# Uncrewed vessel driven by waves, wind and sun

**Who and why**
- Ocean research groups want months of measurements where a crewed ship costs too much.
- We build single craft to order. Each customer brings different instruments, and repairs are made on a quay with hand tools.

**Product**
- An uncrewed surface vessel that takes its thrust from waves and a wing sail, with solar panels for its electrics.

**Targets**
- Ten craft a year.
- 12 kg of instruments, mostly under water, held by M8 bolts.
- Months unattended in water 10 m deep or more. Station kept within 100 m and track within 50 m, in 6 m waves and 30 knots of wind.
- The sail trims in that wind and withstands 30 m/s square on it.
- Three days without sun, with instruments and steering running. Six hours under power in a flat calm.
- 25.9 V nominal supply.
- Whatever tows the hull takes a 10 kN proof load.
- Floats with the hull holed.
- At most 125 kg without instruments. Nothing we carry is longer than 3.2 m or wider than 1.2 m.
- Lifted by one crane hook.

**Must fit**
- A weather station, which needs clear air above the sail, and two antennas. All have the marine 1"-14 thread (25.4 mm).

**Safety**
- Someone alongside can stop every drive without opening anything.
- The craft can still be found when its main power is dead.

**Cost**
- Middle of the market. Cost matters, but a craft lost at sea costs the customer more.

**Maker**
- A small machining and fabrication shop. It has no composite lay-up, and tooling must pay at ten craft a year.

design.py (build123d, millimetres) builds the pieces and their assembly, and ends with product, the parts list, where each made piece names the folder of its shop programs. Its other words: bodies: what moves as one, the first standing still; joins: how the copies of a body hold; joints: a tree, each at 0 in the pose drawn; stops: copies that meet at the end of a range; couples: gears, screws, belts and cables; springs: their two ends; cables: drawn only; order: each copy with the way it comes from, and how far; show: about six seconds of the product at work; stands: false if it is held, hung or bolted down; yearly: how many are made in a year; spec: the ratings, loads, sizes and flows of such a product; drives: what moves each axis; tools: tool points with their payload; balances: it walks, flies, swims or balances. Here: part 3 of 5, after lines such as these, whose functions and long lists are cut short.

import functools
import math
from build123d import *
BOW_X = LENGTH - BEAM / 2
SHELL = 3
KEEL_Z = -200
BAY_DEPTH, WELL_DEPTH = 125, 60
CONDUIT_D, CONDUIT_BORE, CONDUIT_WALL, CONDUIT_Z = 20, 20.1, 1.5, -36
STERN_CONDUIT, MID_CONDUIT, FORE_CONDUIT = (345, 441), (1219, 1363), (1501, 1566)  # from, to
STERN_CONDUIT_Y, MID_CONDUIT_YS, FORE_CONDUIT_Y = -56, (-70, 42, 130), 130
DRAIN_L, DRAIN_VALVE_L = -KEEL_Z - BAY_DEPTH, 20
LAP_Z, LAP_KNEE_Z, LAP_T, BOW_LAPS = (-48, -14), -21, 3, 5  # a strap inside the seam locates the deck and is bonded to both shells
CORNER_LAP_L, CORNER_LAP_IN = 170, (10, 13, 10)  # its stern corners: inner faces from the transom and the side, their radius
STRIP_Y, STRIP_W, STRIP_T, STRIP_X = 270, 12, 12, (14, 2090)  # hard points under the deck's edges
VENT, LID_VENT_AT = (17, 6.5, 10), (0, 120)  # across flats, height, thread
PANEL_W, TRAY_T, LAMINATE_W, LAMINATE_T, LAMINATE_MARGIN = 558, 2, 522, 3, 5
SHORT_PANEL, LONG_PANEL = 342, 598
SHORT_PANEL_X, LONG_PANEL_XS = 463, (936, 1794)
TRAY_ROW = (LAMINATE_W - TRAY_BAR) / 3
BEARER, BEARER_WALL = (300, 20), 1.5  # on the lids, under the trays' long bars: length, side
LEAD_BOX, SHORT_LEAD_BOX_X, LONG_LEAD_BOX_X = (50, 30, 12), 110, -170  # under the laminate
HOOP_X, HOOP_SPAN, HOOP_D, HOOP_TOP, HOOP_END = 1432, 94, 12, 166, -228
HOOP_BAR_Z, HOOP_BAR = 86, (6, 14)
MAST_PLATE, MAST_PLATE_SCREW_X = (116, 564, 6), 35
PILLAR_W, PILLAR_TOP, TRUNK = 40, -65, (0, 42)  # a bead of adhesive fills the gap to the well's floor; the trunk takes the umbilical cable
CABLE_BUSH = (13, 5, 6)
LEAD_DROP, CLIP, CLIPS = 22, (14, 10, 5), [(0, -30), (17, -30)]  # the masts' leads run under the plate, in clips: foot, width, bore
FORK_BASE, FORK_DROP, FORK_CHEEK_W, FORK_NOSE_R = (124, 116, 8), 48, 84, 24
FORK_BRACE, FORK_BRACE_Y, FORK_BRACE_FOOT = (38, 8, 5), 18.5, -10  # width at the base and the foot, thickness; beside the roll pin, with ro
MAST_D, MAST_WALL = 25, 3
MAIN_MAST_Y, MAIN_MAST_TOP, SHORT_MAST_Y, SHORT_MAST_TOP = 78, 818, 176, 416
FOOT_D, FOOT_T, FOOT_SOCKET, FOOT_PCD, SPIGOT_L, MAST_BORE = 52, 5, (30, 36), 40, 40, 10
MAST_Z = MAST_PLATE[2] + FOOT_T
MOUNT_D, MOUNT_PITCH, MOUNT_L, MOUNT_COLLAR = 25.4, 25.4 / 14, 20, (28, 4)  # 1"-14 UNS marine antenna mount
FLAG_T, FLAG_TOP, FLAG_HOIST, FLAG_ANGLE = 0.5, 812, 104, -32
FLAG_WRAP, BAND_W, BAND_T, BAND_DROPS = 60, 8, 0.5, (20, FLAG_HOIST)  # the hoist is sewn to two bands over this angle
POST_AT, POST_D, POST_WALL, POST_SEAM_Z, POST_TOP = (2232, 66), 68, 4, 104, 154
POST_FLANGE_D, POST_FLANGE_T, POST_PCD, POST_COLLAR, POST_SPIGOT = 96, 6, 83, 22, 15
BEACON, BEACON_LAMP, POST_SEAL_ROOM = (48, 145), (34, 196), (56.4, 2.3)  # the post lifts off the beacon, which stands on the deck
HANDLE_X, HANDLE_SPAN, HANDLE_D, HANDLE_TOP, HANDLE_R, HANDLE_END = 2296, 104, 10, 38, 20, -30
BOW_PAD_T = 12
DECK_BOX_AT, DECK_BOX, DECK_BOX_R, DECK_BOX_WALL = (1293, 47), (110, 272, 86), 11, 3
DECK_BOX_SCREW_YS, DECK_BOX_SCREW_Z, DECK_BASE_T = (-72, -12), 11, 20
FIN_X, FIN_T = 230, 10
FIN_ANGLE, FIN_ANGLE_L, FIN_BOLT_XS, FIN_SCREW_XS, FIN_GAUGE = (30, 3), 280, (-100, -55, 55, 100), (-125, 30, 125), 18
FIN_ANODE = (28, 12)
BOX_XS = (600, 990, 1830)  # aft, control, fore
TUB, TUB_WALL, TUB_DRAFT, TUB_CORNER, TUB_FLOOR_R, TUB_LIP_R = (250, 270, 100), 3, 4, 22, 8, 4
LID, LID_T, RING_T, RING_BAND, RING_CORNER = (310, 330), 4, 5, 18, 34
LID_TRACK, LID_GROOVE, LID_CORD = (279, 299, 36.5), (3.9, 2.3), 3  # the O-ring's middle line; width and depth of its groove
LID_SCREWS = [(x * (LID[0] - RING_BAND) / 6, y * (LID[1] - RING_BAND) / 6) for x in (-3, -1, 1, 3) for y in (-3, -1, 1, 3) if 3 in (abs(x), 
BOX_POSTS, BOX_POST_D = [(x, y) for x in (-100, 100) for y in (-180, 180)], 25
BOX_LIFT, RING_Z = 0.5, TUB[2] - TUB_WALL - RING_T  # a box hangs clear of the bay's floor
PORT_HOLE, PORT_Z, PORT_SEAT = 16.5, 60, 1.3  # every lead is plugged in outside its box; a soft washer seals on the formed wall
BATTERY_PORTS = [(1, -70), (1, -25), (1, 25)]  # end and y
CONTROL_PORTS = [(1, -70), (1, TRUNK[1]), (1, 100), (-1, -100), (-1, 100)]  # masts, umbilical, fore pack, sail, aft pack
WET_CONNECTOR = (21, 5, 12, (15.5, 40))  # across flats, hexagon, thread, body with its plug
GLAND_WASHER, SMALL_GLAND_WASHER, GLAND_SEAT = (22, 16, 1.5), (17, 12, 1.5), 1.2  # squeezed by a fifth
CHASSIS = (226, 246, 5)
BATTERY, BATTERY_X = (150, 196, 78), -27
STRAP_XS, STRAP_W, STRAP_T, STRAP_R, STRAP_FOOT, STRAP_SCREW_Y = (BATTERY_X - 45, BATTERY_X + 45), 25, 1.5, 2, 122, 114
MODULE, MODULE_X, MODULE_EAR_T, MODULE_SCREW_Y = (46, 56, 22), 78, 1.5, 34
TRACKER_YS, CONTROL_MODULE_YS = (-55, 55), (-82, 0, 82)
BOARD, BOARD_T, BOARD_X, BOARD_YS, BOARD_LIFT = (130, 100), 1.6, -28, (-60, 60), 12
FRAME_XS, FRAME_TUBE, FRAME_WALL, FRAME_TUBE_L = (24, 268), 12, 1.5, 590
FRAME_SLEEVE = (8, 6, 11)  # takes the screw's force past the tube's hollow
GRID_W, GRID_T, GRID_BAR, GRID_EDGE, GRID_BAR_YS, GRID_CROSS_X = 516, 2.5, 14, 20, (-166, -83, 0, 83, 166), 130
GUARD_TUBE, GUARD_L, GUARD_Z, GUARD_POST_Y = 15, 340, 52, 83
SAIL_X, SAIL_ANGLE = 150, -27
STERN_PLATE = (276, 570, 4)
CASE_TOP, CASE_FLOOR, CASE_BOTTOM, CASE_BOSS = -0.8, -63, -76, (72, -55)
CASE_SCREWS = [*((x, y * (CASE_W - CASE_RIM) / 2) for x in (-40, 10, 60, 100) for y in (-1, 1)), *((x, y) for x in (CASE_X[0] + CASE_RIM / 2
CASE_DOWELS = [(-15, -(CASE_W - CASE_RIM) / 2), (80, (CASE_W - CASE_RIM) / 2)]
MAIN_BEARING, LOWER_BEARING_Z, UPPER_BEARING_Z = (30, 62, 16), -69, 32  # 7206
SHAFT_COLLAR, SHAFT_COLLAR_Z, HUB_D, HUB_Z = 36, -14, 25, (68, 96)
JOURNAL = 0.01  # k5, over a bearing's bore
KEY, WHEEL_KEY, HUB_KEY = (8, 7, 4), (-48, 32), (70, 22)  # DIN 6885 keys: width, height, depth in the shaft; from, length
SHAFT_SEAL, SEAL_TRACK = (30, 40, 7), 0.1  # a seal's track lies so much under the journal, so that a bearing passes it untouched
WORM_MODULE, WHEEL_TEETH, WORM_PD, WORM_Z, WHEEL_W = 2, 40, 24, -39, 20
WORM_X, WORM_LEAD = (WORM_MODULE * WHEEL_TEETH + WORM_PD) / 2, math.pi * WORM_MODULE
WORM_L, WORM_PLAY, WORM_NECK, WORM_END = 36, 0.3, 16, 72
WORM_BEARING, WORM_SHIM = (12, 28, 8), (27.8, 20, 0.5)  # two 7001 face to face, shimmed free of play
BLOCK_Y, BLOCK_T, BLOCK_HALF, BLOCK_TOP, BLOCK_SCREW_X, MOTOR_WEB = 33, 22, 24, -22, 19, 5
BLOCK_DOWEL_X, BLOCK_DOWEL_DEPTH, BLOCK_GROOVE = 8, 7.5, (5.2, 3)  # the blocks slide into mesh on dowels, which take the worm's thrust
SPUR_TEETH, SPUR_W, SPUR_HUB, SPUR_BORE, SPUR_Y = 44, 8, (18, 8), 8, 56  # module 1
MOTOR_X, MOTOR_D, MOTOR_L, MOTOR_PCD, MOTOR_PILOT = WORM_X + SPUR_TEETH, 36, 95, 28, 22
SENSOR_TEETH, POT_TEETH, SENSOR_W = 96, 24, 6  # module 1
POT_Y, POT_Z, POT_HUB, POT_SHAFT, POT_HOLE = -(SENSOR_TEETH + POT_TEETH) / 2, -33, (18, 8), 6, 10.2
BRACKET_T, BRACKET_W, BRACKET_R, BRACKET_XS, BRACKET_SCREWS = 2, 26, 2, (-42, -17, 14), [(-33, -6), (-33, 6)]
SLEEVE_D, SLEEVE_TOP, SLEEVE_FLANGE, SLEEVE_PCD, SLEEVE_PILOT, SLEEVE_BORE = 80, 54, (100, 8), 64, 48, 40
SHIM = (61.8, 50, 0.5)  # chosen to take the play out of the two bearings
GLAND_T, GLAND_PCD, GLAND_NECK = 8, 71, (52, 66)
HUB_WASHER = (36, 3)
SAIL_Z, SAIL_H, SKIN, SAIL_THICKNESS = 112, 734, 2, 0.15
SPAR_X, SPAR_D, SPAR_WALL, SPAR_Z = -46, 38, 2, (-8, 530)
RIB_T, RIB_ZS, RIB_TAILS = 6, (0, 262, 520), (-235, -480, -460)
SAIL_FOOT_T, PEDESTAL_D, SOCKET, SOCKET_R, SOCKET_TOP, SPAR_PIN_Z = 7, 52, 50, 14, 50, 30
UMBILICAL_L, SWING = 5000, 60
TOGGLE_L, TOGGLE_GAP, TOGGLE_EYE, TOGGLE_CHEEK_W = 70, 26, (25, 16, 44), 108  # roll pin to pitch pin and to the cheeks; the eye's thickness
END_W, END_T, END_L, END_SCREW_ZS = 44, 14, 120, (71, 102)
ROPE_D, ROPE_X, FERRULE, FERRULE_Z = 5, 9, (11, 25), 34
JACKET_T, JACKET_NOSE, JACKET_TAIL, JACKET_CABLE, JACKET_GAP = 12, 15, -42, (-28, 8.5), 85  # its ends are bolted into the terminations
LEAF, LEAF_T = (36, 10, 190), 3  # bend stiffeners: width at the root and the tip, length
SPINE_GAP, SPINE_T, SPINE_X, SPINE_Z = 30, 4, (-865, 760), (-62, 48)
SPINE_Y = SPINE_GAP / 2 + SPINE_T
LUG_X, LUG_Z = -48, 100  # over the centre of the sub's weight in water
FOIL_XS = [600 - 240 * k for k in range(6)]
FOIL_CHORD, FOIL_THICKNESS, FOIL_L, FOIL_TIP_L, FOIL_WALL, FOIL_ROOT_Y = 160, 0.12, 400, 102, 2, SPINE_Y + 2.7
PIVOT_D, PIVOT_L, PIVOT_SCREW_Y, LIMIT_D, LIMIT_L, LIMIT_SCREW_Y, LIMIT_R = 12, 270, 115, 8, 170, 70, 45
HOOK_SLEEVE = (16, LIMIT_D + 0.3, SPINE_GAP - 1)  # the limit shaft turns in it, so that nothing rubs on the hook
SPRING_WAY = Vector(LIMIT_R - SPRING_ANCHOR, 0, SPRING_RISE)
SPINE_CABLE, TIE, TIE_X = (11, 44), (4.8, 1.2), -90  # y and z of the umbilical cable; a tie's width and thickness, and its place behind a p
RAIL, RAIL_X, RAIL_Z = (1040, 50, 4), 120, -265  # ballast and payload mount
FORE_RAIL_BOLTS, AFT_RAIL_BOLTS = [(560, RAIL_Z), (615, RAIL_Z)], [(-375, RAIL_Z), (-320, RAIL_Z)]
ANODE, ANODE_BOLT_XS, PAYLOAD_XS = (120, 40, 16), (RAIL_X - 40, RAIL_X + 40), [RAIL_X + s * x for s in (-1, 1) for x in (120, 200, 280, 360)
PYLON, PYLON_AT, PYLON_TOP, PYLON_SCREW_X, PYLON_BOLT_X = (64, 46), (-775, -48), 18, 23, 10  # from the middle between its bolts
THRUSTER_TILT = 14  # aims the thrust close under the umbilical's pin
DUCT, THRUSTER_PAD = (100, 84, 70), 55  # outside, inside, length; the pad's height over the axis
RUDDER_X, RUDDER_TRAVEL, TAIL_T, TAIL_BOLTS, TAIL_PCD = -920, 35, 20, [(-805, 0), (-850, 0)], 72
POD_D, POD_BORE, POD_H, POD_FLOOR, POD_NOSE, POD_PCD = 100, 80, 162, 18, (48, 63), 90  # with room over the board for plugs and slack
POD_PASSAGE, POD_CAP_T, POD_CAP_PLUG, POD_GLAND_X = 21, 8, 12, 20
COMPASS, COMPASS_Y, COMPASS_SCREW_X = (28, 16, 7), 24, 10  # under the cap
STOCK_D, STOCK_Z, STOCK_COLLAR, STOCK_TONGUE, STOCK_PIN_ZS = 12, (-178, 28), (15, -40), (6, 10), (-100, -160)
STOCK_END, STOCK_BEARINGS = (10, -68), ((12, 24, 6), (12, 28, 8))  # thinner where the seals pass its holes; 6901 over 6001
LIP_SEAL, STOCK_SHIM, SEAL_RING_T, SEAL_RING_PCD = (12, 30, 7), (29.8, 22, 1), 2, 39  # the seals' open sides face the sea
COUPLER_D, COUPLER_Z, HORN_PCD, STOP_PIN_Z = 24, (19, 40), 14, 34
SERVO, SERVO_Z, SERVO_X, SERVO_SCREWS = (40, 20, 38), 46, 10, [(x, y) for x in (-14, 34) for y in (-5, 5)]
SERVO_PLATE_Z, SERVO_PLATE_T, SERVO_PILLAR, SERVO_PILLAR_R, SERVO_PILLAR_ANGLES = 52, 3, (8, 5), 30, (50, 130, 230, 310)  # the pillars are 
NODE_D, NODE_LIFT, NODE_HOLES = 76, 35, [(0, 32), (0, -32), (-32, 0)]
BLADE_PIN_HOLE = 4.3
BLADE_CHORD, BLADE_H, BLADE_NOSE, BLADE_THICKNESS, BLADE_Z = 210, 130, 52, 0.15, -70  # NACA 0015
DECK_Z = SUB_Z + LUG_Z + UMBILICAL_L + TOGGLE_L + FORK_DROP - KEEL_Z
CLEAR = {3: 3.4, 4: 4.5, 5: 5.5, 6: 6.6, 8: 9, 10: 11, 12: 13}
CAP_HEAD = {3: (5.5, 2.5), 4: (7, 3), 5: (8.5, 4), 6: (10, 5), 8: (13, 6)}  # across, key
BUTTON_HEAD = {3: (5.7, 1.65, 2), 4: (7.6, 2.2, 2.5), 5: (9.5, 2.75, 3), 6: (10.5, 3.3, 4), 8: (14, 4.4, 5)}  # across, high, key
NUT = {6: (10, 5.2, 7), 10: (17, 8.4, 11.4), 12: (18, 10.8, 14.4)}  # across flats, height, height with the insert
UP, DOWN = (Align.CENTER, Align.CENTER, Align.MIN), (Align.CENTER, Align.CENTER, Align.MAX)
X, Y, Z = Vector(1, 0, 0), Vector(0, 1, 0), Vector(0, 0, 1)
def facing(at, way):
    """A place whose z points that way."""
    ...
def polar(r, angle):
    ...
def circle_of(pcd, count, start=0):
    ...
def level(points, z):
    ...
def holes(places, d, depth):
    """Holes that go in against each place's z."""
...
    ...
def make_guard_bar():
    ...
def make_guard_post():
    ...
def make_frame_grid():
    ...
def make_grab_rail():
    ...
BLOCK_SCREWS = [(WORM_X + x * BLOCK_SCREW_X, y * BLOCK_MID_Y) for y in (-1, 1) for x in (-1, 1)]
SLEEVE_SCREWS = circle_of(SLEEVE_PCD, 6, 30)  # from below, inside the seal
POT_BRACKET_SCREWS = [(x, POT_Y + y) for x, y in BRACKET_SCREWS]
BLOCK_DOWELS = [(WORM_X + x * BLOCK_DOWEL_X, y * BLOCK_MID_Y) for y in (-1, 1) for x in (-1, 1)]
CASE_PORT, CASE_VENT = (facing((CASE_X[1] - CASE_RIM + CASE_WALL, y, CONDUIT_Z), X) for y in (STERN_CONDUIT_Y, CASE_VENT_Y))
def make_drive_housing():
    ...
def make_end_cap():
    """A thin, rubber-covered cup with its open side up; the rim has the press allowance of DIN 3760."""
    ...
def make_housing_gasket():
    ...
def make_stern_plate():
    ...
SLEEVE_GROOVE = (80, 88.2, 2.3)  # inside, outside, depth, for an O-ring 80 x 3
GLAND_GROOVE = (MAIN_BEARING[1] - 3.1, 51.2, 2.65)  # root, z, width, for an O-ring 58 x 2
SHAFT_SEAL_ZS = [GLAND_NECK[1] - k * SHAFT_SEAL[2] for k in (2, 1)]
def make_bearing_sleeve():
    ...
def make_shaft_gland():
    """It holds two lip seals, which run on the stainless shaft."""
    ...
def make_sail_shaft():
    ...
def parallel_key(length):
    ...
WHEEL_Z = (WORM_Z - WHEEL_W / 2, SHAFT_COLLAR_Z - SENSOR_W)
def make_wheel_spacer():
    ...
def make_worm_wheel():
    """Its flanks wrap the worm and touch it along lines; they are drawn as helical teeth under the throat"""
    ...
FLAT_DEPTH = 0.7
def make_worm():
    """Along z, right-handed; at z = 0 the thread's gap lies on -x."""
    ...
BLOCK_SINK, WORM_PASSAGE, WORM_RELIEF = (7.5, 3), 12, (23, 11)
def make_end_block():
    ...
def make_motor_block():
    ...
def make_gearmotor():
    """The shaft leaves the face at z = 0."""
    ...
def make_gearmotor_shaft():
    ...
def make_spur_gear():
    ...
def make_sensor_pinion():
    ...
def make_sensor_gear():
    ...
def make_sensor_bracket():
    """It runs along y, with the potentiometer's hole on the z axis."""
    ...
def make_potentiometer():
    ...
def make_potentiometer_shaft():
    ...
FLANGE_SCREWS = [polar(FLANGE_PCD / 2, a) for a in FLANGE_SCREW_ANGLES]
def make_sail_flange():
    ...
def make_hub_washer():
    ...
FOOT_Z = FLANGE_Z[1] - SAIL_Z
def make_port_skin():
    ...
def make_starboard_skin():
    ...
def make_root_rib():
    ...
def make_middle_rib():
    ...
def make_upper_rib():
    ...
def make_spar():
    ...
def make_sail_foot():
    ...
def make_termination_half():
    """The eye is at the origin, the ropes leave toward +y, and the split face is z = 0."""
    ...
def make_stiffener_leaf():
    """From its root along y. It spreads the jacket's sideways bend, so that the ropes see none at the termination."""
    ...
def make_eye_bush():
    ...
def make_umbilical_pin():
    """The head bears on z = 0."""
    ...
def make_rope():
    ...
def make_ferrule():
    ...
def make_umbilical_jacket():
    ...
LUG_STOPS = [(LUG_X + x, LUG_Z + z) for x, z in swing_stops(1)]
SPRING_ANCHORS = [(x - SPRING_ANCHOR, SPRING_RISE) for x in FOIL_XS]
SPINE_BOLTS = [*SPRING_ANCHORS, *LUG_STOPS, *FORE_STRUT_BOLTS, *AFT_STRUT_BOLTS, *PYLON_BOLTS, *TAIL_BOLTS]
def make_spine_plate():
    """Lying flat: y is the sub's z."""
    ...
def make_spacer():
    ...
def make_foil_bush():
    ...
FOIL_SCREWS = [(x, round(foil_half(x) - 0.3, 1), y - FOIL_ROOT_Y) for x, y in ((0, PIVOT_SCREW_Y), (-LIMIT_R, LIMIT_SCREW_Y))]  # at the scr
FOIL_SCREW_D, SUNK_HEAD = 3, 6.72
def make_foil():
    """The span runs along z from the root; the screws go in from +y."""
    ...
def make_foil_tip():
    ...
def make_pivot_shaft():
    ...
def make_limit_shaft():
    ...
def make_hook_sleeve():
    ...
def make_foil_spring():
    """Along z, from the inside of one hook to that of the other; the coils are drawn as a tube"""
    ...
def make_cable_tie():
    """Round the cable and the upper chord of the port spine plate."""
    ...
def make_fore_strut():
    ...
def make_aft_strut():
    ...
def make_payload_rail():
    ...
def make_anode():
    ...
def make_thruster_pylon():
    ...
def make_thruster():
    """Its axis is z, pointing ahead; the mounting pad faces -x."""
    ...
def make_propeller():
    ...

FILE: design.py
# ---- Rudder module ----


def make_tail_arm():
    reach = TAIL_BOLTS[0][0] + 14 - RUDDER_X
    with BuildPart() as arm:
        with BuildSketch() as outline:
            Circle(POD_D / 2 - 4)
            Rectangle(reach, SPINE_GAP, align=(Align.MIN, Align.CENTER))
            fillet(outline.vertices().filter_by_position(Axis.X, 20, reach + 1), 8)
        extrude(amount=TAIL_T)
        holes([Pos(0, 0, TAIL_T)], POD_NOSE[0] + 0.4, TAIL_T)
        holes(level(circle_of(TAIL_PCD, 4), TAIL_T), CLEAR[5], TAIL_T)
        holes([facing((x - RUDDER_X, SPINE_GAP / 2, TAIL_T / 2), Y) for x, _ in TAIL_BOLTS], CLEAR[6], SPINE_GAP)
    return arm.part


SERVO_PILLARS = [polar(SERVO_PILLAR_R, a) for a in SERVO_PILLAR_ANGLES]


def make_rudder_housing():
    """Each seat is narrower than the one under it, so that no ring is drawn through another's."""
    (nose, drop), (upper, lower, seals) = POD_NOSE, (d - 0.02 for _, d, _ in (*STOCK_BEARINGS, LIP_SEAL))
    low, top = STOCK_COLLAR[1], STOCK_BEARINGS[0][2]
    step = low - STOCK_BEARINGS[1][2]
    seats = [(upper, top), (upper, 0), (upper + 1, -1), (upper + 1, low + 1), (lower, low + 1), (lower, step, 0.3), (seals, step), (seals, -drop, 0.8)]
    with BuildPart() as pod:
        turned((nose, -drop, 1), (nose, 0), (POD_D, 0, 1), (POD_D, POD_H, 0.5), (POD_BORE, POD_H, 1.2), (POD_BORE, POD_FLOOR), (POD_PASSAGE, POD_FLOOR), (POD_PASSAGE, top), *seats)
        tapped([facing((x, y, 0), -Z) for x, y in circle_of(TAIL_PCD, 4)], 5, 11.5)
        tapped([facing((x, y, -drop), -Z) for x, y in circle_of(SEAL_RING_PCD, 3)], 3, 9)
        tapped(level(SERVO_PILLARS, POD_FLOOR), 4, 11.5)
        tapped(level(circle_of(POD_PCD, 6, 30), POD_H), 4, 13)
    return pod.part


POD_GROOVE = (POD_BORE - 4.8, -6, 4.15)  # for an O-ring 75 x 3
POD_GLANDS = [(-POD_GLAND_X, 0), (POD_GLAND_X, 0)]
COMPASS_SCREWS = [(s * COMPASS_SCREW_X, COMPASS_Y) for s in (-1, 1)]


def make_housing_cap():
    plug = POD_BORE - 0.1
    with BuildPart() as cap:
        turned((0, -POD_CAP_PLUG), (plug, -POD_CAP_PLUG, 1), *groove(plug, *POD_GROOVE), (plug, 0), (POD_D, 0), (POD_D, POD_CAP_T, 0.8), (0, POD_CAP_T))
        holes(level(circle_of(POD_PCD, 6, 30), POD_CAP_T), CLEAR[4], POD_CAP_T)
        holes(level(circle_of(POD_PCD, 2, 0), POD_CAP_T), 4, POD_CAP_T)  # two of its screws jack it off here
        holes(level(POD_GLANDS, POD_CAP_T), 16, POD_CAP_T + POD_CAP_PLUG)
        tapped([facing((x, y, -POD_CAP_PLUG), -Z) for x, y in COMPASS_SCREWS], 3, 10)
    return cap.part


def make_compass():
    with BuildPart() as compass:
        with BuildSketch():
            RectangleRounded(*COMPASS[:2], 3)
        extrude(amount=-COMPASS[2])
        holes([Pos(x, 0, 0) for x, _ in COMPASS_SCREWS], CLEAR[3], COMPASS[2])
    return compass.part


def make_seal_ring():
    with BuildPart() as ring:
        add(tube(POD_NOSE[0], 20, SEAL_RING_T))
        holes(level(circle_of(SEAL_RING_PCD, 3), SEAL_RING_T), CLEAR[3], SEAL_RING_T)
    return ring.part


def lip_seal(bore, d, width):
    """Its open side is up; the lip is drawn a little into its track."""
    with BuildPart() as seal:
        turned((bore + 2, 0), (d, 0), (d, width), (d - 3, width), (d - 3, 1.5), (bore + 4, 1.5), (bore + 3, width - 1.5), (bore - 0.3, width - 2), (bore + 2, 2))
    return seal.part


def stock_blank():
    (foot, top), (collar, low), (end, shoulder), d, track = STOCK_Z, STOCK_COLLAR, STOCK_END, STOCK_D + JOURNAL, STOCK_D - SEAL_TRACK
    step = low - STOCK_BEARINGS[1][2]
    with BuildPart() as blank:
        turned((0, foot), (end, foot, 1), (end, shoulder), (track, shoulder + 3), (track, step - 1), (d, step), (d, low), (collar, low), (collar, 0), (d, 0), (d, top, 0.5), (0, top))
    return blank.part


def make_rudder_stock():
    with BuildPart() as stock:
        add(stock_blank())
        with Locations(*[(0, s * (STOCK_TONGUE[0] / 2 - 0.03 + 5), STOCK_Z[1]) for s in (-1, 1)]):
            Box(2 * STOCK_D, 10, STOCK_TONGUE[1], align=DOWN, mode=Mode.SUBTRACT)
        holes([facing((0, STOCK_D, z), Y) for z in STOCK_PIN_ZS], 4, 2 * STOCK_D)
    return stock.part


HORN_SCREWS, HORN_SINK = [(0, s * HORN_PCD / 2) for s in (-1, 1)], 9


def coupler_blank():
    foot, top = COUPLER_Z
    with BuildPart() as blank:
        turned((0, foot), (COUPLER_D, foot, 0.5), (COUPLER_D, top, 0.5), (0, top))
    return blank.part


def make_rudder_coupler():
    foot, top = COUPLER_Z
    with BuildPart() as coupler:
        add(coupler_blank())
        with Locations((0, 0, foot)):
            Box(COUPLER_D, STOCK_TONGUE[0], STOCK_Z[1] + 0.5 - foot, align=UP, mode=Mode.SUBTRACT)
        holes(level(HORN_SCREWS, top), CLEAR[3], top - foot)
        holes([facing((x, y, foot), -Z) for x, y in HORN_SCREWS], 6, HORN_SINK)
        holes([facing((-COUPLER_D / 2, 0, STOP_PIN_Z), -X)], 6, COUPLER_D)
    return coupler.part


def make_servo():
    """Standard size, output down: its face is z = 0."""
    tabs = SERVO_PLATE_Z + SERVO_PLATE_T - SERVO_Z
    with BuildPart() as servo:
        with BuildSketch(), Locations((SERVO_X, 0)):
            RectangleRounded(*SERVO[:2], 2)
        extrude(amount=SERVO[2])
        with BuildSketch(Plane.XY.offset(tabs)), Locations((SERVO_X, 0)):
            RectangleRounded(55, 18, 2)
        extrude(amount=2.5)
        holes(level(SERVO_SCREWS, tabs + 2.5), CLEAR[3], 2.5)
        holes([Pos(0, 0, 10)], 6.04, 10)
    return servo.part


def make_servo_horn():
    low = COUPLER_Z[1] - SERVO_Z
    with BuildPart() as horn:
        turned((0, low), (19.5, low), (19.5, low + 4.5), (6, low + 4.5), (6, 10), (0, 10))
        holes(level(HORN_SCREWS, low + 4.5), 3, 4.5)
    return horn.part


def make_servo_plate():
    with BuildPart() as plate:
        with BuildSketch():
            Circle(POD_BORE / 2 - 0.5)
            with Locations((SERVO_X, 0)):
                RectangleRounded(SERVO[0] + 0.6, SERVO[1] + 0.6, 1.5, mode=Mode.SUBTRACT)
        extrude(amount=SERVO_PLATE_T)
        holes(level(SERVO_PILLARS, SERVO_PLATE_T), CLEAR[4], SERVO_PLATE_T)
        holes(level(SERVO_SCREWS + NODE_HOLES, SERVO_PLATE_T), 3, SERVO_PLATE_T)
    return plate.part


def make_servo_pillar():
    return tube(*SERVO_PILLAR, SERVO_PLATE_Z - POD_FLOOR)


def make_node_board():
    with BuildPart() as board:
        Cylinder(NODE_D / 2, BOARD_T, align=UP)
        holes(level(NODE_HOLES, BOARD_T), 3.2, BOARD_T)
    return board.part


def make_rudder_blade():
    """Its top is z = 0."""
    shares = [(k / 8, 1 - 0.2 * (k / 8) ** 5) for k in range(9)]  # of the height, of the chord
    with BuildPart() as blade:
        loft([Pos(0, 0, -BLADE_H * s) * aerofoil(BLADE_NOSE - 80 * (1 - c), BLADE_CHORD * c, BLADE_THICKNESS, 1) for s, c in shares])
        holes([Pos()], STOCK_END[0] + 0.4, BLADE_Z - STOCK_Z[0])
        holes([facing((0, 20, z - BLADE_Z), Y) for z in STOCK_PIN_ZS], BLADE_PIN_HOLE, 40)
    return blade.part


# ======== Standard parts ========


def key_socket(top, key, depth):
    with BuildSketch(Plane.XY.offset(top)) as socket:
        RegularPolygon(key / 2, 6, major_radius=False)
    extrude(socket.sketch, -depth, mode=Mode.SUBTRACT)


@functools.cache
def cap_screw(d, length):
    head, key = CAP_HEAD[d]
    with BuildPart() as screw:
        turned((0, -length), (d, -length, 0.1 * d), (d, 0), (head, 0), (head, d, 0.1 * d), (0, d))
        key_socket(d, key, 0.55 * d)
    return screw.part


@functools.cache
def button_screw(d, length):
    head, high, key = BUTTON_HEAD[d]
    with BuildPart() as screw:
        turned((0, -length), (d, -length, 0.1 * d), (d, 0), (head, 0), (head, 0.15 * high), (0.8 * head, 0.65 * high), (1.25 * key, high), (0, high))
        key_socket(high, key, 0.55 * high)
    return screw.part


@functools.cache
def sunk_screw(length):
    with BuildPart() as screw:
        turned((0, -length), (FOIL_SCREW_D, -length, 0.3), (FOIL_SCREW_D, (FOIL_SCREW_D - SUNK_HEAD) / 2), (SUNK_HEAD, 0), (0, 0))
        key_socket(0, 2, 1.3)
    return screw.part


@functools.cache
def set_screw(d, length):
    with BuildPart() as screw:
        turned((0, -length), (d, -length, 0.1 * d), (d, 0), (0, 0))
        key_socket(0, d / 2, d / 2)
    return screw.part


@functools.cache
def nut(d, flats, height, crown=0):
    with BuildPart() as piece:
        with BuildSketch():
            RegularPolygon(flats / 2, 6, major_radius=False)
        extrude(amount=height)
        if crown:
            turned((0, height), (0.94 * flats, height), (0.8 * flats, crown), (0, crown))
        holes([Pos(0, 0, max(height, crown))], d, max(height, crown))
    return piece.part


def lock_nut(d):
    return nut(d, *NUT[d])


@functools.cache
def dowel(d, length):
    with BuildPart() as pin:
        turned((0, 0), (d, 0, 0.4), (d, length, 0.4), (0, length))
    return pin.part


@functools.cache
def o_ring(bore, cord):
    with BuildPart() as ring:
        Torus((bore + cord) / 2, cord / 2)
    return ring.part


@functools.cache
def cable_gland(d):
    flats, cap, top, bore = {12: (15, 16.7, 22, 6.5), 16: (19, 21.2, 25, 10)}[d]
    with BuildPart() as gland:
        with BuildSketch():
            RegularPolygon(flats / 2, 6, major_radius=False)
        extrude(amount=3.5)
        turned((0, -8), (d, -8), (d, 0), (0.95 * d, 0), (0.95 * d, 5.5), (cap, 5.5), (cap, top - 5), (0.95 * d, top), (0, top))
        holes([Pos(0, 0, top)], bore, top + 8)
    return gland.part


def bulkhead_fitting(d, flats, collar, thread_l, body=None):
    """A closed fitting with a thread under its hexagon."""
    with BuildPart() as fitting:
        with BuildSketch():
            RegularPolygon(flats / 2, 6, major_radius=False)
        extrude(amount=collar)
        Cylinder(d / 2, thread_l, align=DOWN)
        if body:
            Cylinder(body[0] / 2, body[1], align=UP)
    return fitting.part


def make_vent():
    return bulkhead_fitting(12, *VENT)


def make_wet_connector():
    return bulkhead_fitting(16, *WET_CONNECTOR)


def spring_pin(d, length):
    """As it sits in its hole."""
    return tube(d + 0.06, 0.6 * d, length)


@functools.cache
def race(bore, outside, width, outer):
    parting = bore + 0.32 * (outside - bore)
    with BuildPart() as ring:
        if outer:
            shield = outside - 0.25 * (outside - bore)
            turned((parting + 0.04, 0.3), (shield, 0.3), (shield, 0), (outside, 0), (outside, width), (shield, width), (shield, width - 0.3), (parting + 0.04, width - 0.3))
        else:
            turned((bore, 0), (parting, 0), (parting, width), (bore, width))
    return ring.part


def make_hex_standoff():
    with BuildPart() as standoff:
        with BuildSketch():
            RegularPolygon(2.75, 6, major_radius=False)
        extrude(amount=NODE_LIFT)
        Cylinder(1.5, 6, align=DOWN)
        holes([Pos(0, 0, NODE_LIFT)], 3, 8)
    return standoff.part


# ======== Where everything stands ========

UPRIGHT, ATHWART, ABOUT = Rot(90, 0, 0), Rot(-90, 0, 0), Rot(0, 0, 180)  # a piece's z to starboard, to port; turned end for end
FLOAT = Pos(0, 0, DECK_Z)
KEEL = FLOAT * RAMP
HOOP = FLOAT * Pos(HOOP_X, 0, 0)
POST = FLOAT * Pos(*POST_AT, 0)
COVER = FLOAT * Pos(*DECK_BOX_AT, 0)
AFT_BOX, CONTROL_BOX, FORE_BOX = BOXES = [FLOAT * Pos(x, 0, BOX_LIFT - BAY_DEPTH) * Rot(0, 0, turn) for x, turn in zip(BOX_XS, (0, 0, 180))]
BATTERY_BOXES = [AFT_BOX, FORE_BOX]
MASTS = [HOOP * Pos(0, y, 0) for y in MAST_YS]
MAST_TOPS = [at * Pos(0, 0, z) for at, z in zip(MASTS, (MAIN_MAST_TOP, SHORT_MAST_TOP, SHORT_MAST_TOP))]
DRIVE = FLOAT * Pos(SAIL_X, 0, 0)
TRIM = DRIVE * Rot(0, 0, SAIL_ANGLE)
WING = TRIM * Pos(0, 0, SAIL_Z)
WORM = DRIVE * Pos(WORM_X, 0, WORM_Z)
MOTOR = DRIVE * Pos(MOTOR_X, 0, WORM_Z)
MOTOR_FACE = Pos(0, BLOCK_Y + BLOCK_T - MOTOR_WEB, 0) * ATHWART
ROTOR = MOTOR * Rot(0, 180 / SPUR_TEETH, 0)
POT = DRIVE * Pos(0, POT_Y, 0)
PINION = POT * Rot(0, 0, 180 / POT_TEETH - SAIL_ANGLE * SENSOR_TEETH / POT_TEETH) * Pos(0, 0, WHEEL_Z[1])
ROLL_PIN = HOOP * Pos(0, 0, KEEL_Z - FORK_DROP)
UPPER_PIN = ROLL_PIN * Pos(0, 0, -TOGGLE_L)
LOWER_PIN = UPPER_PIN * Pos(0, 0, -UMBILICAL_L)
PINS, ENDS = [UPPER_PIN, LOWER_PIN, ROLL_PIN * Rot(0, 0, 90)], [UPPER_PIN * Rot(180, 0, 0), LOWER_PIN]
SUB = LOWER_PIN * Pos(-LUG_X, 0, -LUG_Z)
PIVOTS = [SUB * Pos(x, 0, 0) for x in FOIL_XS]
FOILS = [at * side * Pos(0, 0, FOIL_ROOT_Y) for at in PIVOTS for side in (UPRIGHT, ATHWART)]
SPRINGS = [at * Location(Plane((-LIMIT_R, 0, 0), Y.cross(SPRING_WAY), SPRING_WAY)) * Pos(0, 0, -HOOK_SLEEVE[0] / 2) for at in PIVOTS]
PYLON_HEAD = SUB * Pos(PYLON_AT[0], 0, PYLON_AT[1]) * Rot(0, -THRUSTER_TILT, 0) * Pos(0, 0, PYLON_TOP)
THRUSTER = PYLON_HEAD * Pos(0, 0, -PYLON[1] - THRUSTER_PAD) * Rot(0, 90, 0)

POD = SUB * Pos(RUDDER_X, 0, TAIL_T / 2)
CHASSIS_Z, SERVO_TOP = TUB_WALL + CHASSIS[2], SERVO_PLATE_Z + SERVO_PLATE_T
AFT_PORTS, CONTROL_BOX_PORTS, FORE_PORTS = BOX_PORTS = [[box * port_place(*port) * Pos(0, 0, PORT_SEAT) for port in ports] for box, ports in zip(BOXES, (BATTERY_PORTS, CONTROL_PORTS, BATTERY_PORTS))]
MAST_PORT, UMBILICAL_PORT, FORE_PACK_PORT, SAIL_PORT, AFT_PACK_PORT = CONTROL_BOX_PORTS
LID_TOP = TUB[2] + LID_T
LID_VENTS = [box * Pos(*LID_VENT_AT, LID_TOP) for box in BOXES]
CAP_PORTS = [POD * Pos(x, y, POD_H + POD_CAP_T) for x, y in POD_GLANDS]
SPUR_GEARS = [at * Pos(0, WORM_END, 0) * UPRIGHT * ABOUT for at in (WORM, ROTOR)]
WORM_SIDES = [WORM * side for side in (ATHWART, UPRIGHT)]
MAIN_BEARINGS = [DRIVE * Pos(0, 0, z) for z in (LOWER_BEARING_Z, UPPER_BEARING_Z)]
STOCK_SEATS = [POD, POD * Pos(0, 0, STOCK_COLLAR[1] - STOCK_BEARINGS[1][2])]
SPACERS = [*(SUB * Pos(x, 0, z) for x, z in SPRING_ANCHORS + LUG_STOPS + [(x, RAIL_Z) for x in ANODE_BOLT_XS]), *(UPPER_PIN * Pos(x, 0, z) for x, z in swing_stops(-1))]


def on(frame, points, z, flip=False):
    """Places on a level of that frame, looking up or, flipped, down."""
    return [frame * at * Rot(180 * flip, 0, 0) for at in level(points, z)]


def bolted(places, grip):
    """Bolts across that grip, heads to starboard: the places of the heads, then of the nuts."""
    return [[at * side * Pos(0, 0, grip / 2) for at in places] for side in (UPRIGHT, ATHWART)]


def spots(frame, points):
    return [frame * Pos(x, 0, z) for x, z in points]


FIN_BOLTS = bolted(spots(KEEL, [(x, -FIN_GAUGE) for x in FIN_BOLT_XS]), FIN_T + 2 * FIN_ANGLE[1])
FIN_ANODE_BOLT = bolted(spots(KEEL, [(0, -FIN_GAUGE)]), FIN_T + 2 * FIN_ANGLE[1] + 2 * FIN_ANODE[1])
END_BOLTS = bolted([end * Pos(0, 0, z) * Rot(180 * (end is ENDS[0]), 0, 0) for end in ENDS for z in END_SCREW_ZS], 2 * END_T)
FRAME_BOLTS = bolted(spots(SUB, SPINE_BOLTS), 2 * SPINE_Y)
STOP_BOLTS = bolted(spots(UPPER_PIN, swing_stops(-1)), 2 * SPINE_Y)
RAIL_BOLTS = bolted(spots(SUB, FORE_RAIL_BOLTS + AFT_RAIL_BOLTS), SPINE_GAP + 2 * RAIL[2])
ANODE_BOLTS = bolted(spots(SUB, [(x, RAIL_Z) for x in ANODE_BOLT_XS]), SPINE_GAP + 2 * RAIL[2] + 2 * ANODE[2])
PIN_HEADS, PIN_NUTS = bolted(PINS, 2 * SPINE_Y)


def copies(piece, places):
    return [at * piece for at in places]


if __name__ == "__main__":
    assembly = Compound(children=[
        FLOAT * make_hull(),  # Hull-1
        FLOAT * make_deck(),  # Deck-1
        *copies(make_side_lap(), [FLOAT * Location(Plane(((CORNER_LAP_L + BOW_X) / 2, 0, 0), Y * s, X * s)) for s in (-1, 1)]),  # Side lap
        *copies(make_bow_lap(), [FLOAT * Pos(BOW_X, 0, 0) * Rot(0, 0, 180 * (k + 0.5) / BOW_LAPS - 90) for k in range(BOW_LAPS)]),  # Bow lap
        FLOAT * make_port_lap(),  # Port lap-1
        FLOAT * make_starboard_lap(),  # Starboard lap-1
        *copies(make_deck_strip(), on(FLOAT, [(0, -STRIP_Y), (0, STRIP_Y)], -SHELL)),  # Deck strip
        FLOAT * Pos(0, 0, -SHELL - BOW_PAD_T) * make_bow_pad(),  # Bow pad-1
        FLOAT * facing((STERN_CONDUIT[0], STERN_CONDUIT_Y, CONDUIT_Z), X) * make_stern_conduit(),  # Stern conduit-1
        *copies(make_mid_conduit(), [FLOAT * facing((MID_CONDUIT[0], y, CONDUIT_Z), X) for y in MID_CONDUIT_YS]),  # Mid conduit
        FLOAT * facing((FORE_CONDUIT[0], FORE_CONDUIT_Y, CONDUIT_Z), X) * make_fore_conduit(),  # Fore conduit-1
        *copies(make_pillar(), on(FLOAT, PILLARS, KEEL_Z + SHELL)),  # Pillar
        *copies(make_bulkhead(), [FLOAT * Location(Plane.YZ.offset(x)) for x in BULKHEAD_XS]),  # Bulkhead
        FLOAT * TRUNK_TOP * Pos(0, 0, -TRUNK_L) * make_cable_trunk(),  # Cable trunk-1
        *copies(make_drain(), [FLOAT * at * Pos(0, 0, -DRAIN_L) for at in DRAIN_TOPS]),  # Drain
        *copies(make_drain_valve(), [FLOAT * at * Pos(0, 0, -DRAIN_L) for at in DRAIN_TOPS]),  # Drain valve
        FLOAT * make_foam_core(),  # Foam core-1
        KEEL * Pos(0, 0, SHELL) * make_fin_pad(),  # Fin pad-1
        KEEL * UPRIGHT * make_fin(),  # Fin-1
        *copies(make_fin_angle(), [KEEL * turn * Pos(0, FIN_T / 2, 0) * Rot(0, 180, 0) for turn in (Pos(), ABOUT)]),  # Fin angle
        *copies(button_screw(6, 12), on(KEEL, FIN_SCREWS, -FIN_ANGLE[1], flip=True)),  # Fin screw
        *copies(button_screw(6, 25), FIN_BOLTS[0]),  # Fin bolt
        *copies(make_fin_anode(), [KEEL * Pos(0, 0, -FIN_GAUGE) * side * Pos(0, 0, FIN_T / 2 + FIN_ANGLE[1]) for side in (UPRIGHT, ATHWART)]),  # Fin anode
        *copies(button_screw(6, 50), FIN_ANODE_BOLT[0]),  # Fin anode bolt
        *copies(lock_nut(6), FIN_BOLTS[1] + FIN_ANODE_BOLT[1]),  # Fin nut
        FLOAT * Pos(HANDLE_X, 0, 0) * make_bow_handle(),  # Bow handle-1
        *copies(make_handle_collar(), on(FLOAT, HANDLE_LEGS, 0)),  # Handle collar
        *copies(lock_nut(10), on(FLOAT, HANDLE_LEGS, -SHELL - BOW_PAD_T, flip=True)),  # Handle nut
        POST * make_post_flange(),  # Post flange-1
        *copies(cap_screw(5, 14), on(FLOAT, POST_SCREWS, POST_FLANGE_T)),  # Post screw
        POST * Pos(0, 0, POST_COLLAR) * make_bow_post(),  # Bow post-1
        POST * Pos(0, 0, POST_SEAM_Z) * make_post_head(),  # Post head-1
        POST * make_beacon(),  # Beacon-1
        POST * Pos(0, 0, POST_SEAL_ROOM[1] / 2) * o_ring(48, 3),  # Post seal-1
        POST * Pos(0, 0, BEACON[1] + POST_SEAL_ROOM[1] / 2) * o_ring(42, 3),  # Beacon buffer-1
        POST * Pos(0, 0, POST_TOP) * make_post_cap(),  # Post cap-1
        FLOAT * BOW_GLAND * tube(*SMALL_GLAND_WASHER),  # Small gland washer-1
        FLOAT * BOW_GLAND * Pos(0, 0, GLAND_SEAT) * cable_gland(12),  # Small gland-1
        *copies(make_vent(), [FLOAT * HULL_VENT, *LID_VENTS, DRIVE * CASE_VENT]),  # Vent
        *copies(nut(12, 17, 4), [*(FLOAT * at * Pos(0, 0, -SHELL - 4) for at in (BOW_GLAND, HULL_VENT)), *(at * Pos(0, 0, -LID_T - 4) for at in LID_VENTS)]),  # Small gland nut
        HOOP * make_mast_plate(),  # Mast plate-1
        *copies(tube(CABLE_BUSH[0] + 0.06, *CABLE_BUSH[1:]), [*MASTS, POST * Pos(0, 0, -SHELL - CABLE_BUSH[2])]),  # Cable bush
        *copies(tube(CONDUIT_D - 2 * CONDUIT_WALL + 0.06, JACKET_CABLE[1], CABLE_BUSH[2]), [HOOP * Pos(*TRUNK, z) for z in (KEEL_Z - FORK_BASE[2], -WELL_DEPTH - CABLE_BUSH[2])]),  # Trunk bush
        *copies(tube(CONDUIT_D - 2 * CONDUIT_WALL + 0.06, JACKET_CABLE[1], CABLE_BUSH[2]), [FLOAT * facing((MID_CONDUIT[1] - CABLE_BUSH[2], y, CONDUIT_Z), X) for y in MID_CONDUIT_YS[:2]]),  # Conduit bush
        *copies(make_cable_clip(), on(HOOP, CLIPS, 0)),  # Cable clip
        *copies(button_screw(5, 14), on(HOOP, MAST_PLATE_SCREWS, MAST_PLATE[2])),  # Mast plate screw
        *copies(make_hoop_spacer(), on(HOOP, HOOP_LEGS, KEEL_Z)),  # Hoop spacer
        HOOP * make_lifting_hoop(),  # Lifting hoop-1
        HOOP * Pos(0, 0, HOOP_BAR_Z) * make_hoop_bar(),  # Hoop bar-1
        *copies(make_hoop_collar(), on(HOOP, HOOP_LEGS, MAST_PLATE[2])),  # Hoop collar
        HOOP * Pos(0, 0, KEEL_Z - FORK_BASE[2]) * make_fork_base(),  # Fork base-1
        *copies(make_fork_cheek(), [PINS[2] * Pos(0, y, 0) * UPRIGHT for y in (-SPINE_GAP / 2, SPINE_Y)]),  # Fork cheek
        *copies(make_fork_brace(), [ROLL_PIN * turn * Pos(SPINE_Y, s * FORK_BRACE_Y, 0) * UPRIGHT for turn in (Pos(), ABOUT) for s in (-1, 1)]),  # Fork brace
        ROLL_PIN * make_toggle_eye(),  # Toggle eye-1
        *copies(make_toggle_cheek(), [UPPER_PIN * Pos(0, y, 0) * UPRIGHT for y in (-SPINE_GAP / 2, SPINE_Y)]),  # Toggle cheek
        *copies(tube(24, 13, 2.5), [*on(HOOP, HOOP_LEGS, KEEL_Z - FORK_BASE[2], flip=True), *PIN_NUTS]),  # Washer
        *copies(lock_nut(12), [at * Pos(0, 0, 2.5) for at in (*on(HOOP, HOOP_LEGS, KEEL_Z - FORK_BASE[2], flip=True), *PIN_NUTS)]),  # Lock nut
        *copies(button_screw(6, 50), STOP_BOLTS[0]),  # Stop bolt
        *copies(lock_nut(6), STOP_BOLTS[1]),  # Stop nut
        *copies(make_mast_foot(), [at * Pos(0, 0, MAST_PLATE[2]) for at in MASTS]),  # Mast foot
        *copies(cap_screw(4, 10), on(HOOP, FOOT_SCREWS, MAST_PLATE[2] + FOOT_T)),  # Mast foot screw
        MASTS[0] * Pos(0, 0, MAST_Z) * make_main_mast(),  # Main mast-1
        *copies(make_short_mast(), [at * Pos(0, 0, MAST_Z) for at in MASTS[1:]]),  # Short mast
        *copies(make_head_mount(), MAST_TOPS),  # Head mount
        *copies(button_screw(3, 8), [at * mount_screw(0, MAST_D) for at in MAST_TOPS]),  # Head mount screw
        MAST_TOPS[0] * Pos(0, 0, MOUNT_COLLAR[1]) * make_weather_station(),  # Weather station-1
        MAST_TOPS[1] * Pos(0, 0, MOUNT_COLLAR[1]) * make_antenna(),  # Satellite antenna-1
        MAST_TOPS[2] * Pos(0, 0, MOUNT_COLLAR[1]) * make_antenna(),  # Positioning antenna-1
        MASTS[0] * Pos(0, 0, FLAG_TOP) * Rot(0, 0, FLAG_ANGLE) * make_flag(),  # Flag-1
        *copies(tube(MAST_D + 2 * BAND_T, MAST_D, BAND_W), [MASTS[0] * Pos(0, 0, FLAG_TOP - drop) for drop in BAND_DROPS]),  # Flag band
        COVER * make_deck_box_base(),  # Deck box base-1
        COVER * make_deck_box(),  # Deck box-1
        *copies(button_screw(4, 12), [COVER * at for at in DECK_BOX_SCREWS]),  # Deck box screw
        COVER * Pos(*JUNCTION_AT, DECK_BASE_T) * module(52),  # Mast junction-1
        COVER * Pos(*STOP_SWITCH_AT, DECK_BASE_T) * module(60),  # Stop switch-1
        COVER * Pos(*MAIN_SWITCH_AT, DECK_BASE_T) * module(60),  # Main switch-1
        *copies(button_screw(4, 10), on(COVER, DECK_MODULE_SCREWS, DECK_BASE_T + MODULE_EAR_T)),  # Junction screw
        FLOAT * Pos(SHORT_PANEL_X, 0, 0) * make_short_tray(),  # Short tray-1
        *copies(make_long_tray(), on(FLOAT, [(x, 0) for x in LONG_PANEL_XS], 0)),  # Long tray
        FLOAT * Pos(SHORT_PANEL_X, 0, TRAY_T) * laminate(SHORT_PANEL, SHORT_LEAD_BOX_X),  # Short solar panel-1
        *copies(laminate(LONG_PANEL, LONG_LEAD_BOX_X), on(FLOAT, [(x, 0) for x in LONG_PANEL_XS], TRAY_T)),  # Long solar panel
        *copies(button_screw(5, 10), on(FLOAT, [(x, s * STRIP_Y) for x in PANEL_SCREW_XS for s in (-1, 1)], TRAY_T)),  # Panel screw
        *copies(make_box_post(), [at for box in BOXES for at in on(box, BOX_POSTS, -BOX_LIFT)]),  # Box post
        *copies(make_battery_tub(), BATTERY_BOXES),  # Battery tub
        CONTROL_BOX * make_control_tub(),  # Control tub-1
        *copies(make_box_ring(), [box * Pos(0, 0, RING_Z) for box in BOXES]),  # Box ring
        *copies(make_lid_gasket(), [box * Pos(0, 0, TUB[2] + LID_GROOVE[1] / 2) for box in BOXES]),  # Lid gasket
        *copies(make_box_lid(), [box * Pos(0, 0, TUB[2]) for box in BOXES]),  # Box lid
        *copies(make_panel_bearer(), [box * Pos(0, s * TRAY_ROW / 2, LID_TOP + BEARER[1] / 2) * Rot(0, 90, 0) for box in BOXES for s in (-1, 1)]),  # Panel bearer
        *copies(button_screw(4, 12), [at for box in BOXES for at in on(box, LID_SCREWS, LID_TOP)]),  # Lid screw
        *copies(button_screw(6, 20), [at for box in BOXES for at in on(box, BOX_POSTS, RING_Z + RING_T)]),  # Box screw
        *copies(tube(*GLAND_WASHER), [CAP_PORTS[0], *(at * Pos(0, 0, -PORT_SEAT) for ports in BOX_PORTS for at in ports)]),  # Gland washer
        CAP_PORTS[0] * Pos(0, 0, GLAND_SEAT) * cable_gland(16),  # Cable gland-1
        *copies(make_wet_connector(), [*AFT_PORTS, UMBILICAL_PORT, FORE_PACK_PORT, AFT_PACK_PORT, *FORE_PORTS]),  # Power connector
        *copies(make_wet_connector(), [SAIL_PORT, DRIVE * CASE_PORT]),  # Sail connector
        MAST_PORT * make_wet_connector(),  # Mast connector-1
        CAP_PORTS[1] * make_wet_connector(),  # Umbilical connector-1
        *copies(nut(16, 22, 5), [at * Pos(0, 0, -PORT_SEAT - TUB_WALL - 5) for ports in BOX_PORTS for at in ports]),  # Gland nut
        *copies(make_battery_chassis(), [box * Pos(0, 0, TUB_WALL) for box in BATTERY_BOXES]),  # Battery chassis
        CONTROL_BOX * Pos(0, 0, TUB_WALL) * make_control_chassis(),  # Control chassis-1
        *copies(make_battery(), [box * Pos(BATTERY_X, 0, TUB_WALL) for box in BATTERY_BOXES]),  # Battery
        *copies(make_battery_pad(), [box * Pos(x, 0, TUB_WALL + BATTERY[2]) for box in BATTERY_BOXES for x in STRAP_XS]),  # Battery pad
        *copies(make_battery_strap(), [box * Pos(x, 0, CHASSIS_Z) for box in BATTERY_BOXES for x in STRAP_XS]),  # Battery strap
        *copies(module(), [box * Pos(MODULE_X, y, CHASSIS_Z) for box, y in zip((AFT_BOX, AFT_BOX, FORE_BOX), TRACKER_YS * 2)]),  # Charge tracker
        FORE_BOX * Pos(MODULE_X, TRACKER_YS[1], CHASSIS_Z) * module(),  # Data logger-1
        CONTROL_BOX * Pos(MODULE_X, CONTROL_MODULE_YS[0], CHASSIS_Z) * module(),  # Satellite modem-1
        CONTROL_BOX * Pos(MODULE_X, CONTROL_MODULE_YS[1], CHASSIS_Z) * module(),  # Inertial unit-1
        CONTROL_BOX * Pos(MODULE_X, CONTROL_MODULE_YS[2], CHASSIS_Z) * module(),  # Radio-1
        *copies(cap_screw(4, 6), [at for box, screws in zip(BOXES, (STRAP_SCREWS + TRACKER_SCREWS, CONTROL_MODULE_SCREWS, STRAP_SCREWS + TRACKER_SCREWS)) for at in on(box, screws, CHASSIS_Z + STRAP_T)]),  # Chassis screw
        *copies(tube(4.2, 3, BOARD_LIFT), on(CONTROL_BOX, BOARD_POSTS, TUB_WALL)),  # Board standoff
        CONTROL_BOX * Pos(BOARD_X, BOARD_YS[0], TUB_WALL + BOARD_LIFT) * make_control_board(),  # Control board-1
        CONTROL_BOX * Pos(BOARD_X, BOARD_YS[1], TUB_WALL + BOARD_LIFT) * make_power_board(),  # Power board-1
        *copies(cap_screw(3, 6), on(CONTROL_BOX, BOARD_POSTS, TUB_WALL + BOARD_LIFT + BOARD_T)),  # Board screw
        *copies(make_frame_tube(), [FLOAT * Pos(x, 0, STERN_PLATE[2] + FRAME_TUBE / 2) * UPRIGHT for x in FRAME_XS]),  # Frame tube
        FLOAT * Pos(0, 0, GRID_Z) * make_frame_grid(),  # Frame grid-1
        *copies(make_grab_rail(), on(FLOAT, [(GRID_X, -GRAB_Y), (GRID_X, GRAB_Y)], 0)),  # Grab rail
        *copies(make_guard_post(), on(FLOAT, [(FRAME_XS[1], -GUARD_POST_Y), (FRAME_XS[1], GUARD_POST_Y)], (GRID_Z + GRID_T + GUARD_Z) / 2)),  # Guard post
        FLOAT * Pos(FRAME_XS[1], 0, GUARD_Z + GUARD_TUBE / 2) * UPRIGHT * make_guard_bar(),  # Guard bar-1
        *copies(make_frame_sleeve(), on(FLOAT, FRAME_SCREWS, STERN_PLATE[2] + FRAME_WALL)),  # Frame sleeve
        *copies(cap_screw(5, 25), on(FLOAT, FRAME_SCREWS, STERN_PLATE[2] + FRAME_WALL + FRAME_SLEEVE[2])),  # Frame screw
        DRIVE * make_stern_plate(),  # Stern plate-1
        DRIVE * make_drive_housing(),  # Drive housing-1
        DRIVE * Pos(0, 0, CASE_BOTTOM) * make_end_cap(),  # End cap-1
        DRIVE * Pos(0, 0, CASE_TOP) * make_housing_gasket(),  # Housing gasket-1
        *copies(cap_screw(5, 12), on(DRIVE, CASE_SCREWS, STERN_PLATE[2])),  # Housing screw
        *copies(dowel(5, 14), on(DRIVE, CASE_DOWELS, CASE_TOP - 9)),  # Housing dowel
        DRIVE * make_bearing_sleeve(),  # Bearing sleeve-1
        DRIVE * Pos(0, 0, STERN_PLATE[2] + SLEEVE_GROOVE[2] / 2) * o_ring(80, 3),  # Sleeve seal-1
        *copies(button_screw(5, 12), on(DRIVE, SLEEVE_SCREWS, 0, flip=True)),  # Sleeve screw
        DRIVE * Pos(0, 0, UPPER_BEARING_Z + MAIN_BEARING[2]) * tube(*SHIM),  # Bearing shim-1
        *copies(dowel(5, 10), on(DRIVE, BLOCK_DOWELS, CASE_FLOOR - BLOCK_DOWEL_DEPTH)),  # Block dowel
        DRIVE * make_shaft_gland(),  # Shaft gland-1
        DRIVE * Pos(0, 0, GLAND_GROOVE[1]) * o_ring(58, 2),  # Gland seal-1
        *copies(cap_screw(4, 16), on(DRIVE, circle_of(GLAND_PCD, 4, 45), SLEEVE_TOP + GLAND_T)),  # Gland screw
        *copies(race(*MAIN_BEARING, True), MAIN_BEARINGS),  # Main bearing outer
        *copies(race(*MAIN_BEARING, False), MAIN_BEARINGS),  # Main bearing inner
        TRIM * make_sail_shaft(),  # Sail shaft-1
        *copies(lip_seal(*SHAFT_SEAL), [DRIVE * Pos(0, 0, z) for z in SHAFT_SEAL_ZS]),  # Shaft seal
        TRIM * Pos(MAIN_BEARING[0] / 2 - KEY[2], 0, WHEEL_KEY[0]) * parallel_key(WHEEL_KEY[1]),  # Wheel key-1
        TRIM * Pos(HUB_D / 2 - KEY[2], 0, HUB_KEY[0]) * parallel_key(HUB_KEY[1]),  # Hub key-1
        TRIM * Pos(0, 0, LOWER_BEARING_Z + MAIN_BEARING[2]) * make_wheel_spacer(),  # Wheel spacer-1
        TRIM * Pos(0, 0, WORM_Z) * make_worm_wheel(),  # Worm wheel-1
        TRIM * Pos(0, 0, WHEEL_Z[1]) * make_sensor_gear(),  # Sensor gear-1
        TRIM * make_sail_flange(),  # Sail flange-1
        TRIM * Pos(0, 0, HUB_Z[1]) * make_hub_washer(),  # Hub washer-1
        TRIM * Pos(0, 0, HUB_Z[1] + HUB_WASHER[1]) * button_screw(8, 20),  # Hub screw-1
        WORM * ATHWART * make_worm(),  # Worm-1
        *copies(race(*WORM_BEARING, True), [at * Pos(0, 0, BLOCK_Y) for at in WORM_SIDES]),  # Worm bearing outer
        *copies(race(*WORM_BEARING, False), [at * Pos(0, 0, BLOCK_Y) for at in WORM_SIDES]),  # Worm bearing inner
        *copies(tube(*WORM_SHIM), [at * Pos(0, 0, BLOCK_Y + WORM_BEARING[2]) for at in WORM_SIDES]),  # Worm shim
        WORM * Pos(0, BLOCK_Y, 0) * UPRIGHT * make_motor_block(),  # Motor block-1
        WORM * ABOUT * Pos(0, BLOCK_Y, 0) * UPRIGHT * make_end_block(),  # End block-1
        *copies(cap_screw(4, 45), on(DRIVE, BLOCK_SCREWS, BLOCK_TOP - BLOCK_SINK[1])),  # Block screw
        MOTOR * MOTOR_FACE * make_gearmotor(),  # Sail motor-1
        ROTOR * MOTOR_FACE * make_gearmotor_shaft(),  # Sail motor shaft-1
        *copies(cap_screw(3, 10), on(MOTOR * MOTOR_FACE, circle_of(MOTOR_PCD, 4, 45), MOTOR_WEB)),  # Motor screw
        *copies(make_spur_gear(), SPUR_GEARS),  # Spur gear
        *copies(set_screw(5, 5), [at * facing((0, FLAT_DEPTH - SPUR_BORE / 2 - 5, SPUR_W + SPUR_HUB[1] / 2), -Y) for at in SPUR_GEARS]),  # Gear set screw
        POT * Pos(0, 0, CASE_FLOOR) * Rot(0, 0, -90) * make_sensor_bracket(),  # Sensor bracket-1
        *copies(cap_screw(4, 8), on(DRIVE, POT_BRACKET_SCREWS, CASE_FLOOR + BRACKET_T)),  # Bracket screw
        POT * Pos(0, 0, POT_Z) * make_potentiometer(),  # Potentiometer-1
        POT * Pos(0, 0, POT_Z) * make_potentiometer_shaft(),  # Potentiometer shaft-1
        POT * Pos(0, 0, POT_Z + BRACKET_T) * nut(10, 16, 5),  # Potentiometer nut-1
        PINION * make_sensor_pinion(),  # Sensor pinion-1
        PINION * facing((0, -5.98 / 2 - 6, SENSOR_W + POT_HUB[1] / 2), -Y) * set_screw(3, 6),  # Pinion set screw-1
        WING * make_sail_foot(),  # Sail foot-1
        *copies(button_screw(6, 16), on(WING, FLANGE_SCREWS, FOOT_Z + SAIL_FOOT_T)),  # Sail screw
        WING * Pos(SPAR_X, 0, SPAR_Z[0]) * make_spar(),  # Spar-1
        WING * facing((SPAR_X, -SOCKET / 2, SPAR_PIN_Z), Y) * spring_pin(8, SOCKET),  # Spar pin-1
        WING * Pos(0, 0, RIB_ZS[0]) * make_root_rib(),  # Root rib-1
        WING * Pos(0, 0, RIB_ZS[1]) * make_middle_rib(),  # Middle rib-1
        WING * Pos(0, 0, RIB_ZS[2]) * make_upper_rib(),  # Upper rib-1

        WING * make_port_skin(),  # Port skin-1
        WING * make_starboard_skin(),  # Starboard skin-1
        *copies(make_umbilical_pin(), PIN_HEADS),  # Umbilical pin
        *copies(make_eye_bush(), [at * UPRIGHT for at in PINS]),  # Eye bush
        *copies(make_termination_half(), [end * turn * UPRIGHT for end in ENDS for turn in (Pos(), ABOUT)]),  # Termination half
        *copies(button_screw(6, 40), END_BOLTS[0]),  # Termination bolt
        *copies(lock_nut(6), END_BOLTS[1]),  # Termination nut
        *copies(make_rope(), [LOWER_PIN * Pos(s * ROPE_X, 0, FERRULE_Z) for s in (-1, 1)]),  # Rope
        *copies(make_ferrule(), [end * Pos(s * ROPE_X, 0, FERRULE_Z) for end in ENDS for s in (-1, 1)]),  # Ferrule
        LOWER_PIN * Pos(0, 0, JACKET_GAP) * make_umbilical_jacket(),  # Umbilical jacket-1
        *copies(make_stiffener_leaf(), [end * turn * Pos(0, JACKET_T / 2 + LEAF_T, JACKET_GAP) * UPRIGHT for end in ENDS for turn in (Pos(), ABOUT)]),  # Stiffener leaf
        *copies(make_spine_plate(), [SUB * Pos(0, y, 0) * UPRIGHT for y in (-SPINE_GAP / 2, SPINE_Y)]),  # Spine plate
        *copies(make_spacer(), [at * Pos(0, SPINE_GAP / 2, 0) * UPRIGHT for at in SPACERS]),  # Spacer
        *copies(button_screw(6, 50), FRAME_BOLTS[0]),  # Spine bolt
        *copies(lock_nut(6), FRAME_BOLTS[1]),  # Spine nut
        SUB * UPRIGHT * make_fore_strut(),  # Fore strut-1
        SUB * UPRIGHT * make_aft_strut(),  # Aft strut-1
        *copies(make_payload_rail(), [SUB * Pos(RAIL_X, y, RAIL_Z) * UPRIGHT for y in (-SPINE_GAP / 2, SPINE_GAP / 2 + RAIL[2])]),  # Payload rail
        *copies(cap_screw(6, 50), RAIL_BOLTS[0]),  # Rail bolt
        *copies(lock_nut(6), RAIL_BOLTS[1]),  # Rail nut
        *copies(make_anode(), [SUB * Pos(RAIL_X, 0, RAIL_Z) * side * Pos(0, 0, SPINE_GAP / 2 + RAIL[2]) for side in (UPRIGHT, ATHWART)]),  # Anode
        *copies(cap_screw(6, 80), ANODE_BOLTS[0]),  # Anode bolt
        *copies(lock_nut(6), ANODE_BOLTS[1]),  # Anode nut
        *copies(make_foil_bush(), [at * side * Pos(0, 0, SPINE_Y) for at in PIVOTS for side in (UPRIGHT, ATHWART)]),  # Foil bush
        *copies(make_pivot_shaft(), [at * UPRIGHT for at in PIVOTS]),  # Pivot shaft
        *copies(make_limit_shaft(), [at * Pos(-LIMIT_R, 0, 0) * UPRIGHT for at in PIVOTS]),  # Limit shaft
        *copies(make_foil(), FOILS),  # Foil
        *copies(make_foil_tip(), [at * Pos(0, 0, FOIL_L) for at in FOILS]),  # Foil tip
        *copies(sunk_screw(10), [at * facing(screw, Y) for at in FOILS for screw in FOIL_SCREWS]),  # Foil screw
        *copies(make_hook_sleeve(), [at * Pos(-LIMIT_R, HOOK_SLEEVE[2] / 2, 0) * UPRIGHT for at in PIVOTS]),  # Hook sleeve
        *copies(make_foil_spring(), SPRINGS),  # Foil spring
        *copies(make_cable_tie(), [at * Pos(TIE_X, 0, 0) for at in PIVOTS[-2:]]),  # Cable tie
        PYLON_HEAD * make_thruster_pylon(),  # Thruster pylon-1
        *copies(cap_screw(5, 55), on(PYLON_HEAD, [(s * PYLON_SCREW_X, 0) for s in (-1, 1)], 0)),  # Thruster screw
        THRUSTER * make_thruster(),  # Thruster-1
        THRUSTER * make_propeller(),  # Propeller-1
        POD * Pos(0, 0, -TAIL_T) * make_tail_arm(),  # Tail arm-1
        *copies(cap_screw(5, 30), on(POD, circle_of(TAIL_PCD, 4), -TAIL_T, flip=True)),  # Tail screw
        POD * make_rudder_housing(),  # Rudder housing-1
        POD * Pos(0, 0, POD_H) * make_housing_cap(),  # Housing cap-1
        POD * Pos(0, 0, POD_H + POD_GROOVE[1]) * o_ring(75, 3),  # Cap seal-1
        *copies(cap_screw(4, 16), on(POD, circle_of(POD_PCD, 6, 30), POD_H + POD_CAP_T)),  # Cap screw
        POD * Pos(0, COMPASS_Y, POD_H - POD_CAP_PLUG) * make_compass(),  # Sub compass-1
        *copies(cap_screw(3, 16), on(POD, COMPASS_SCREWS, POD_H - POD_CAP_PLUG - COMPASS[2], flip=True)),  # Compass screw
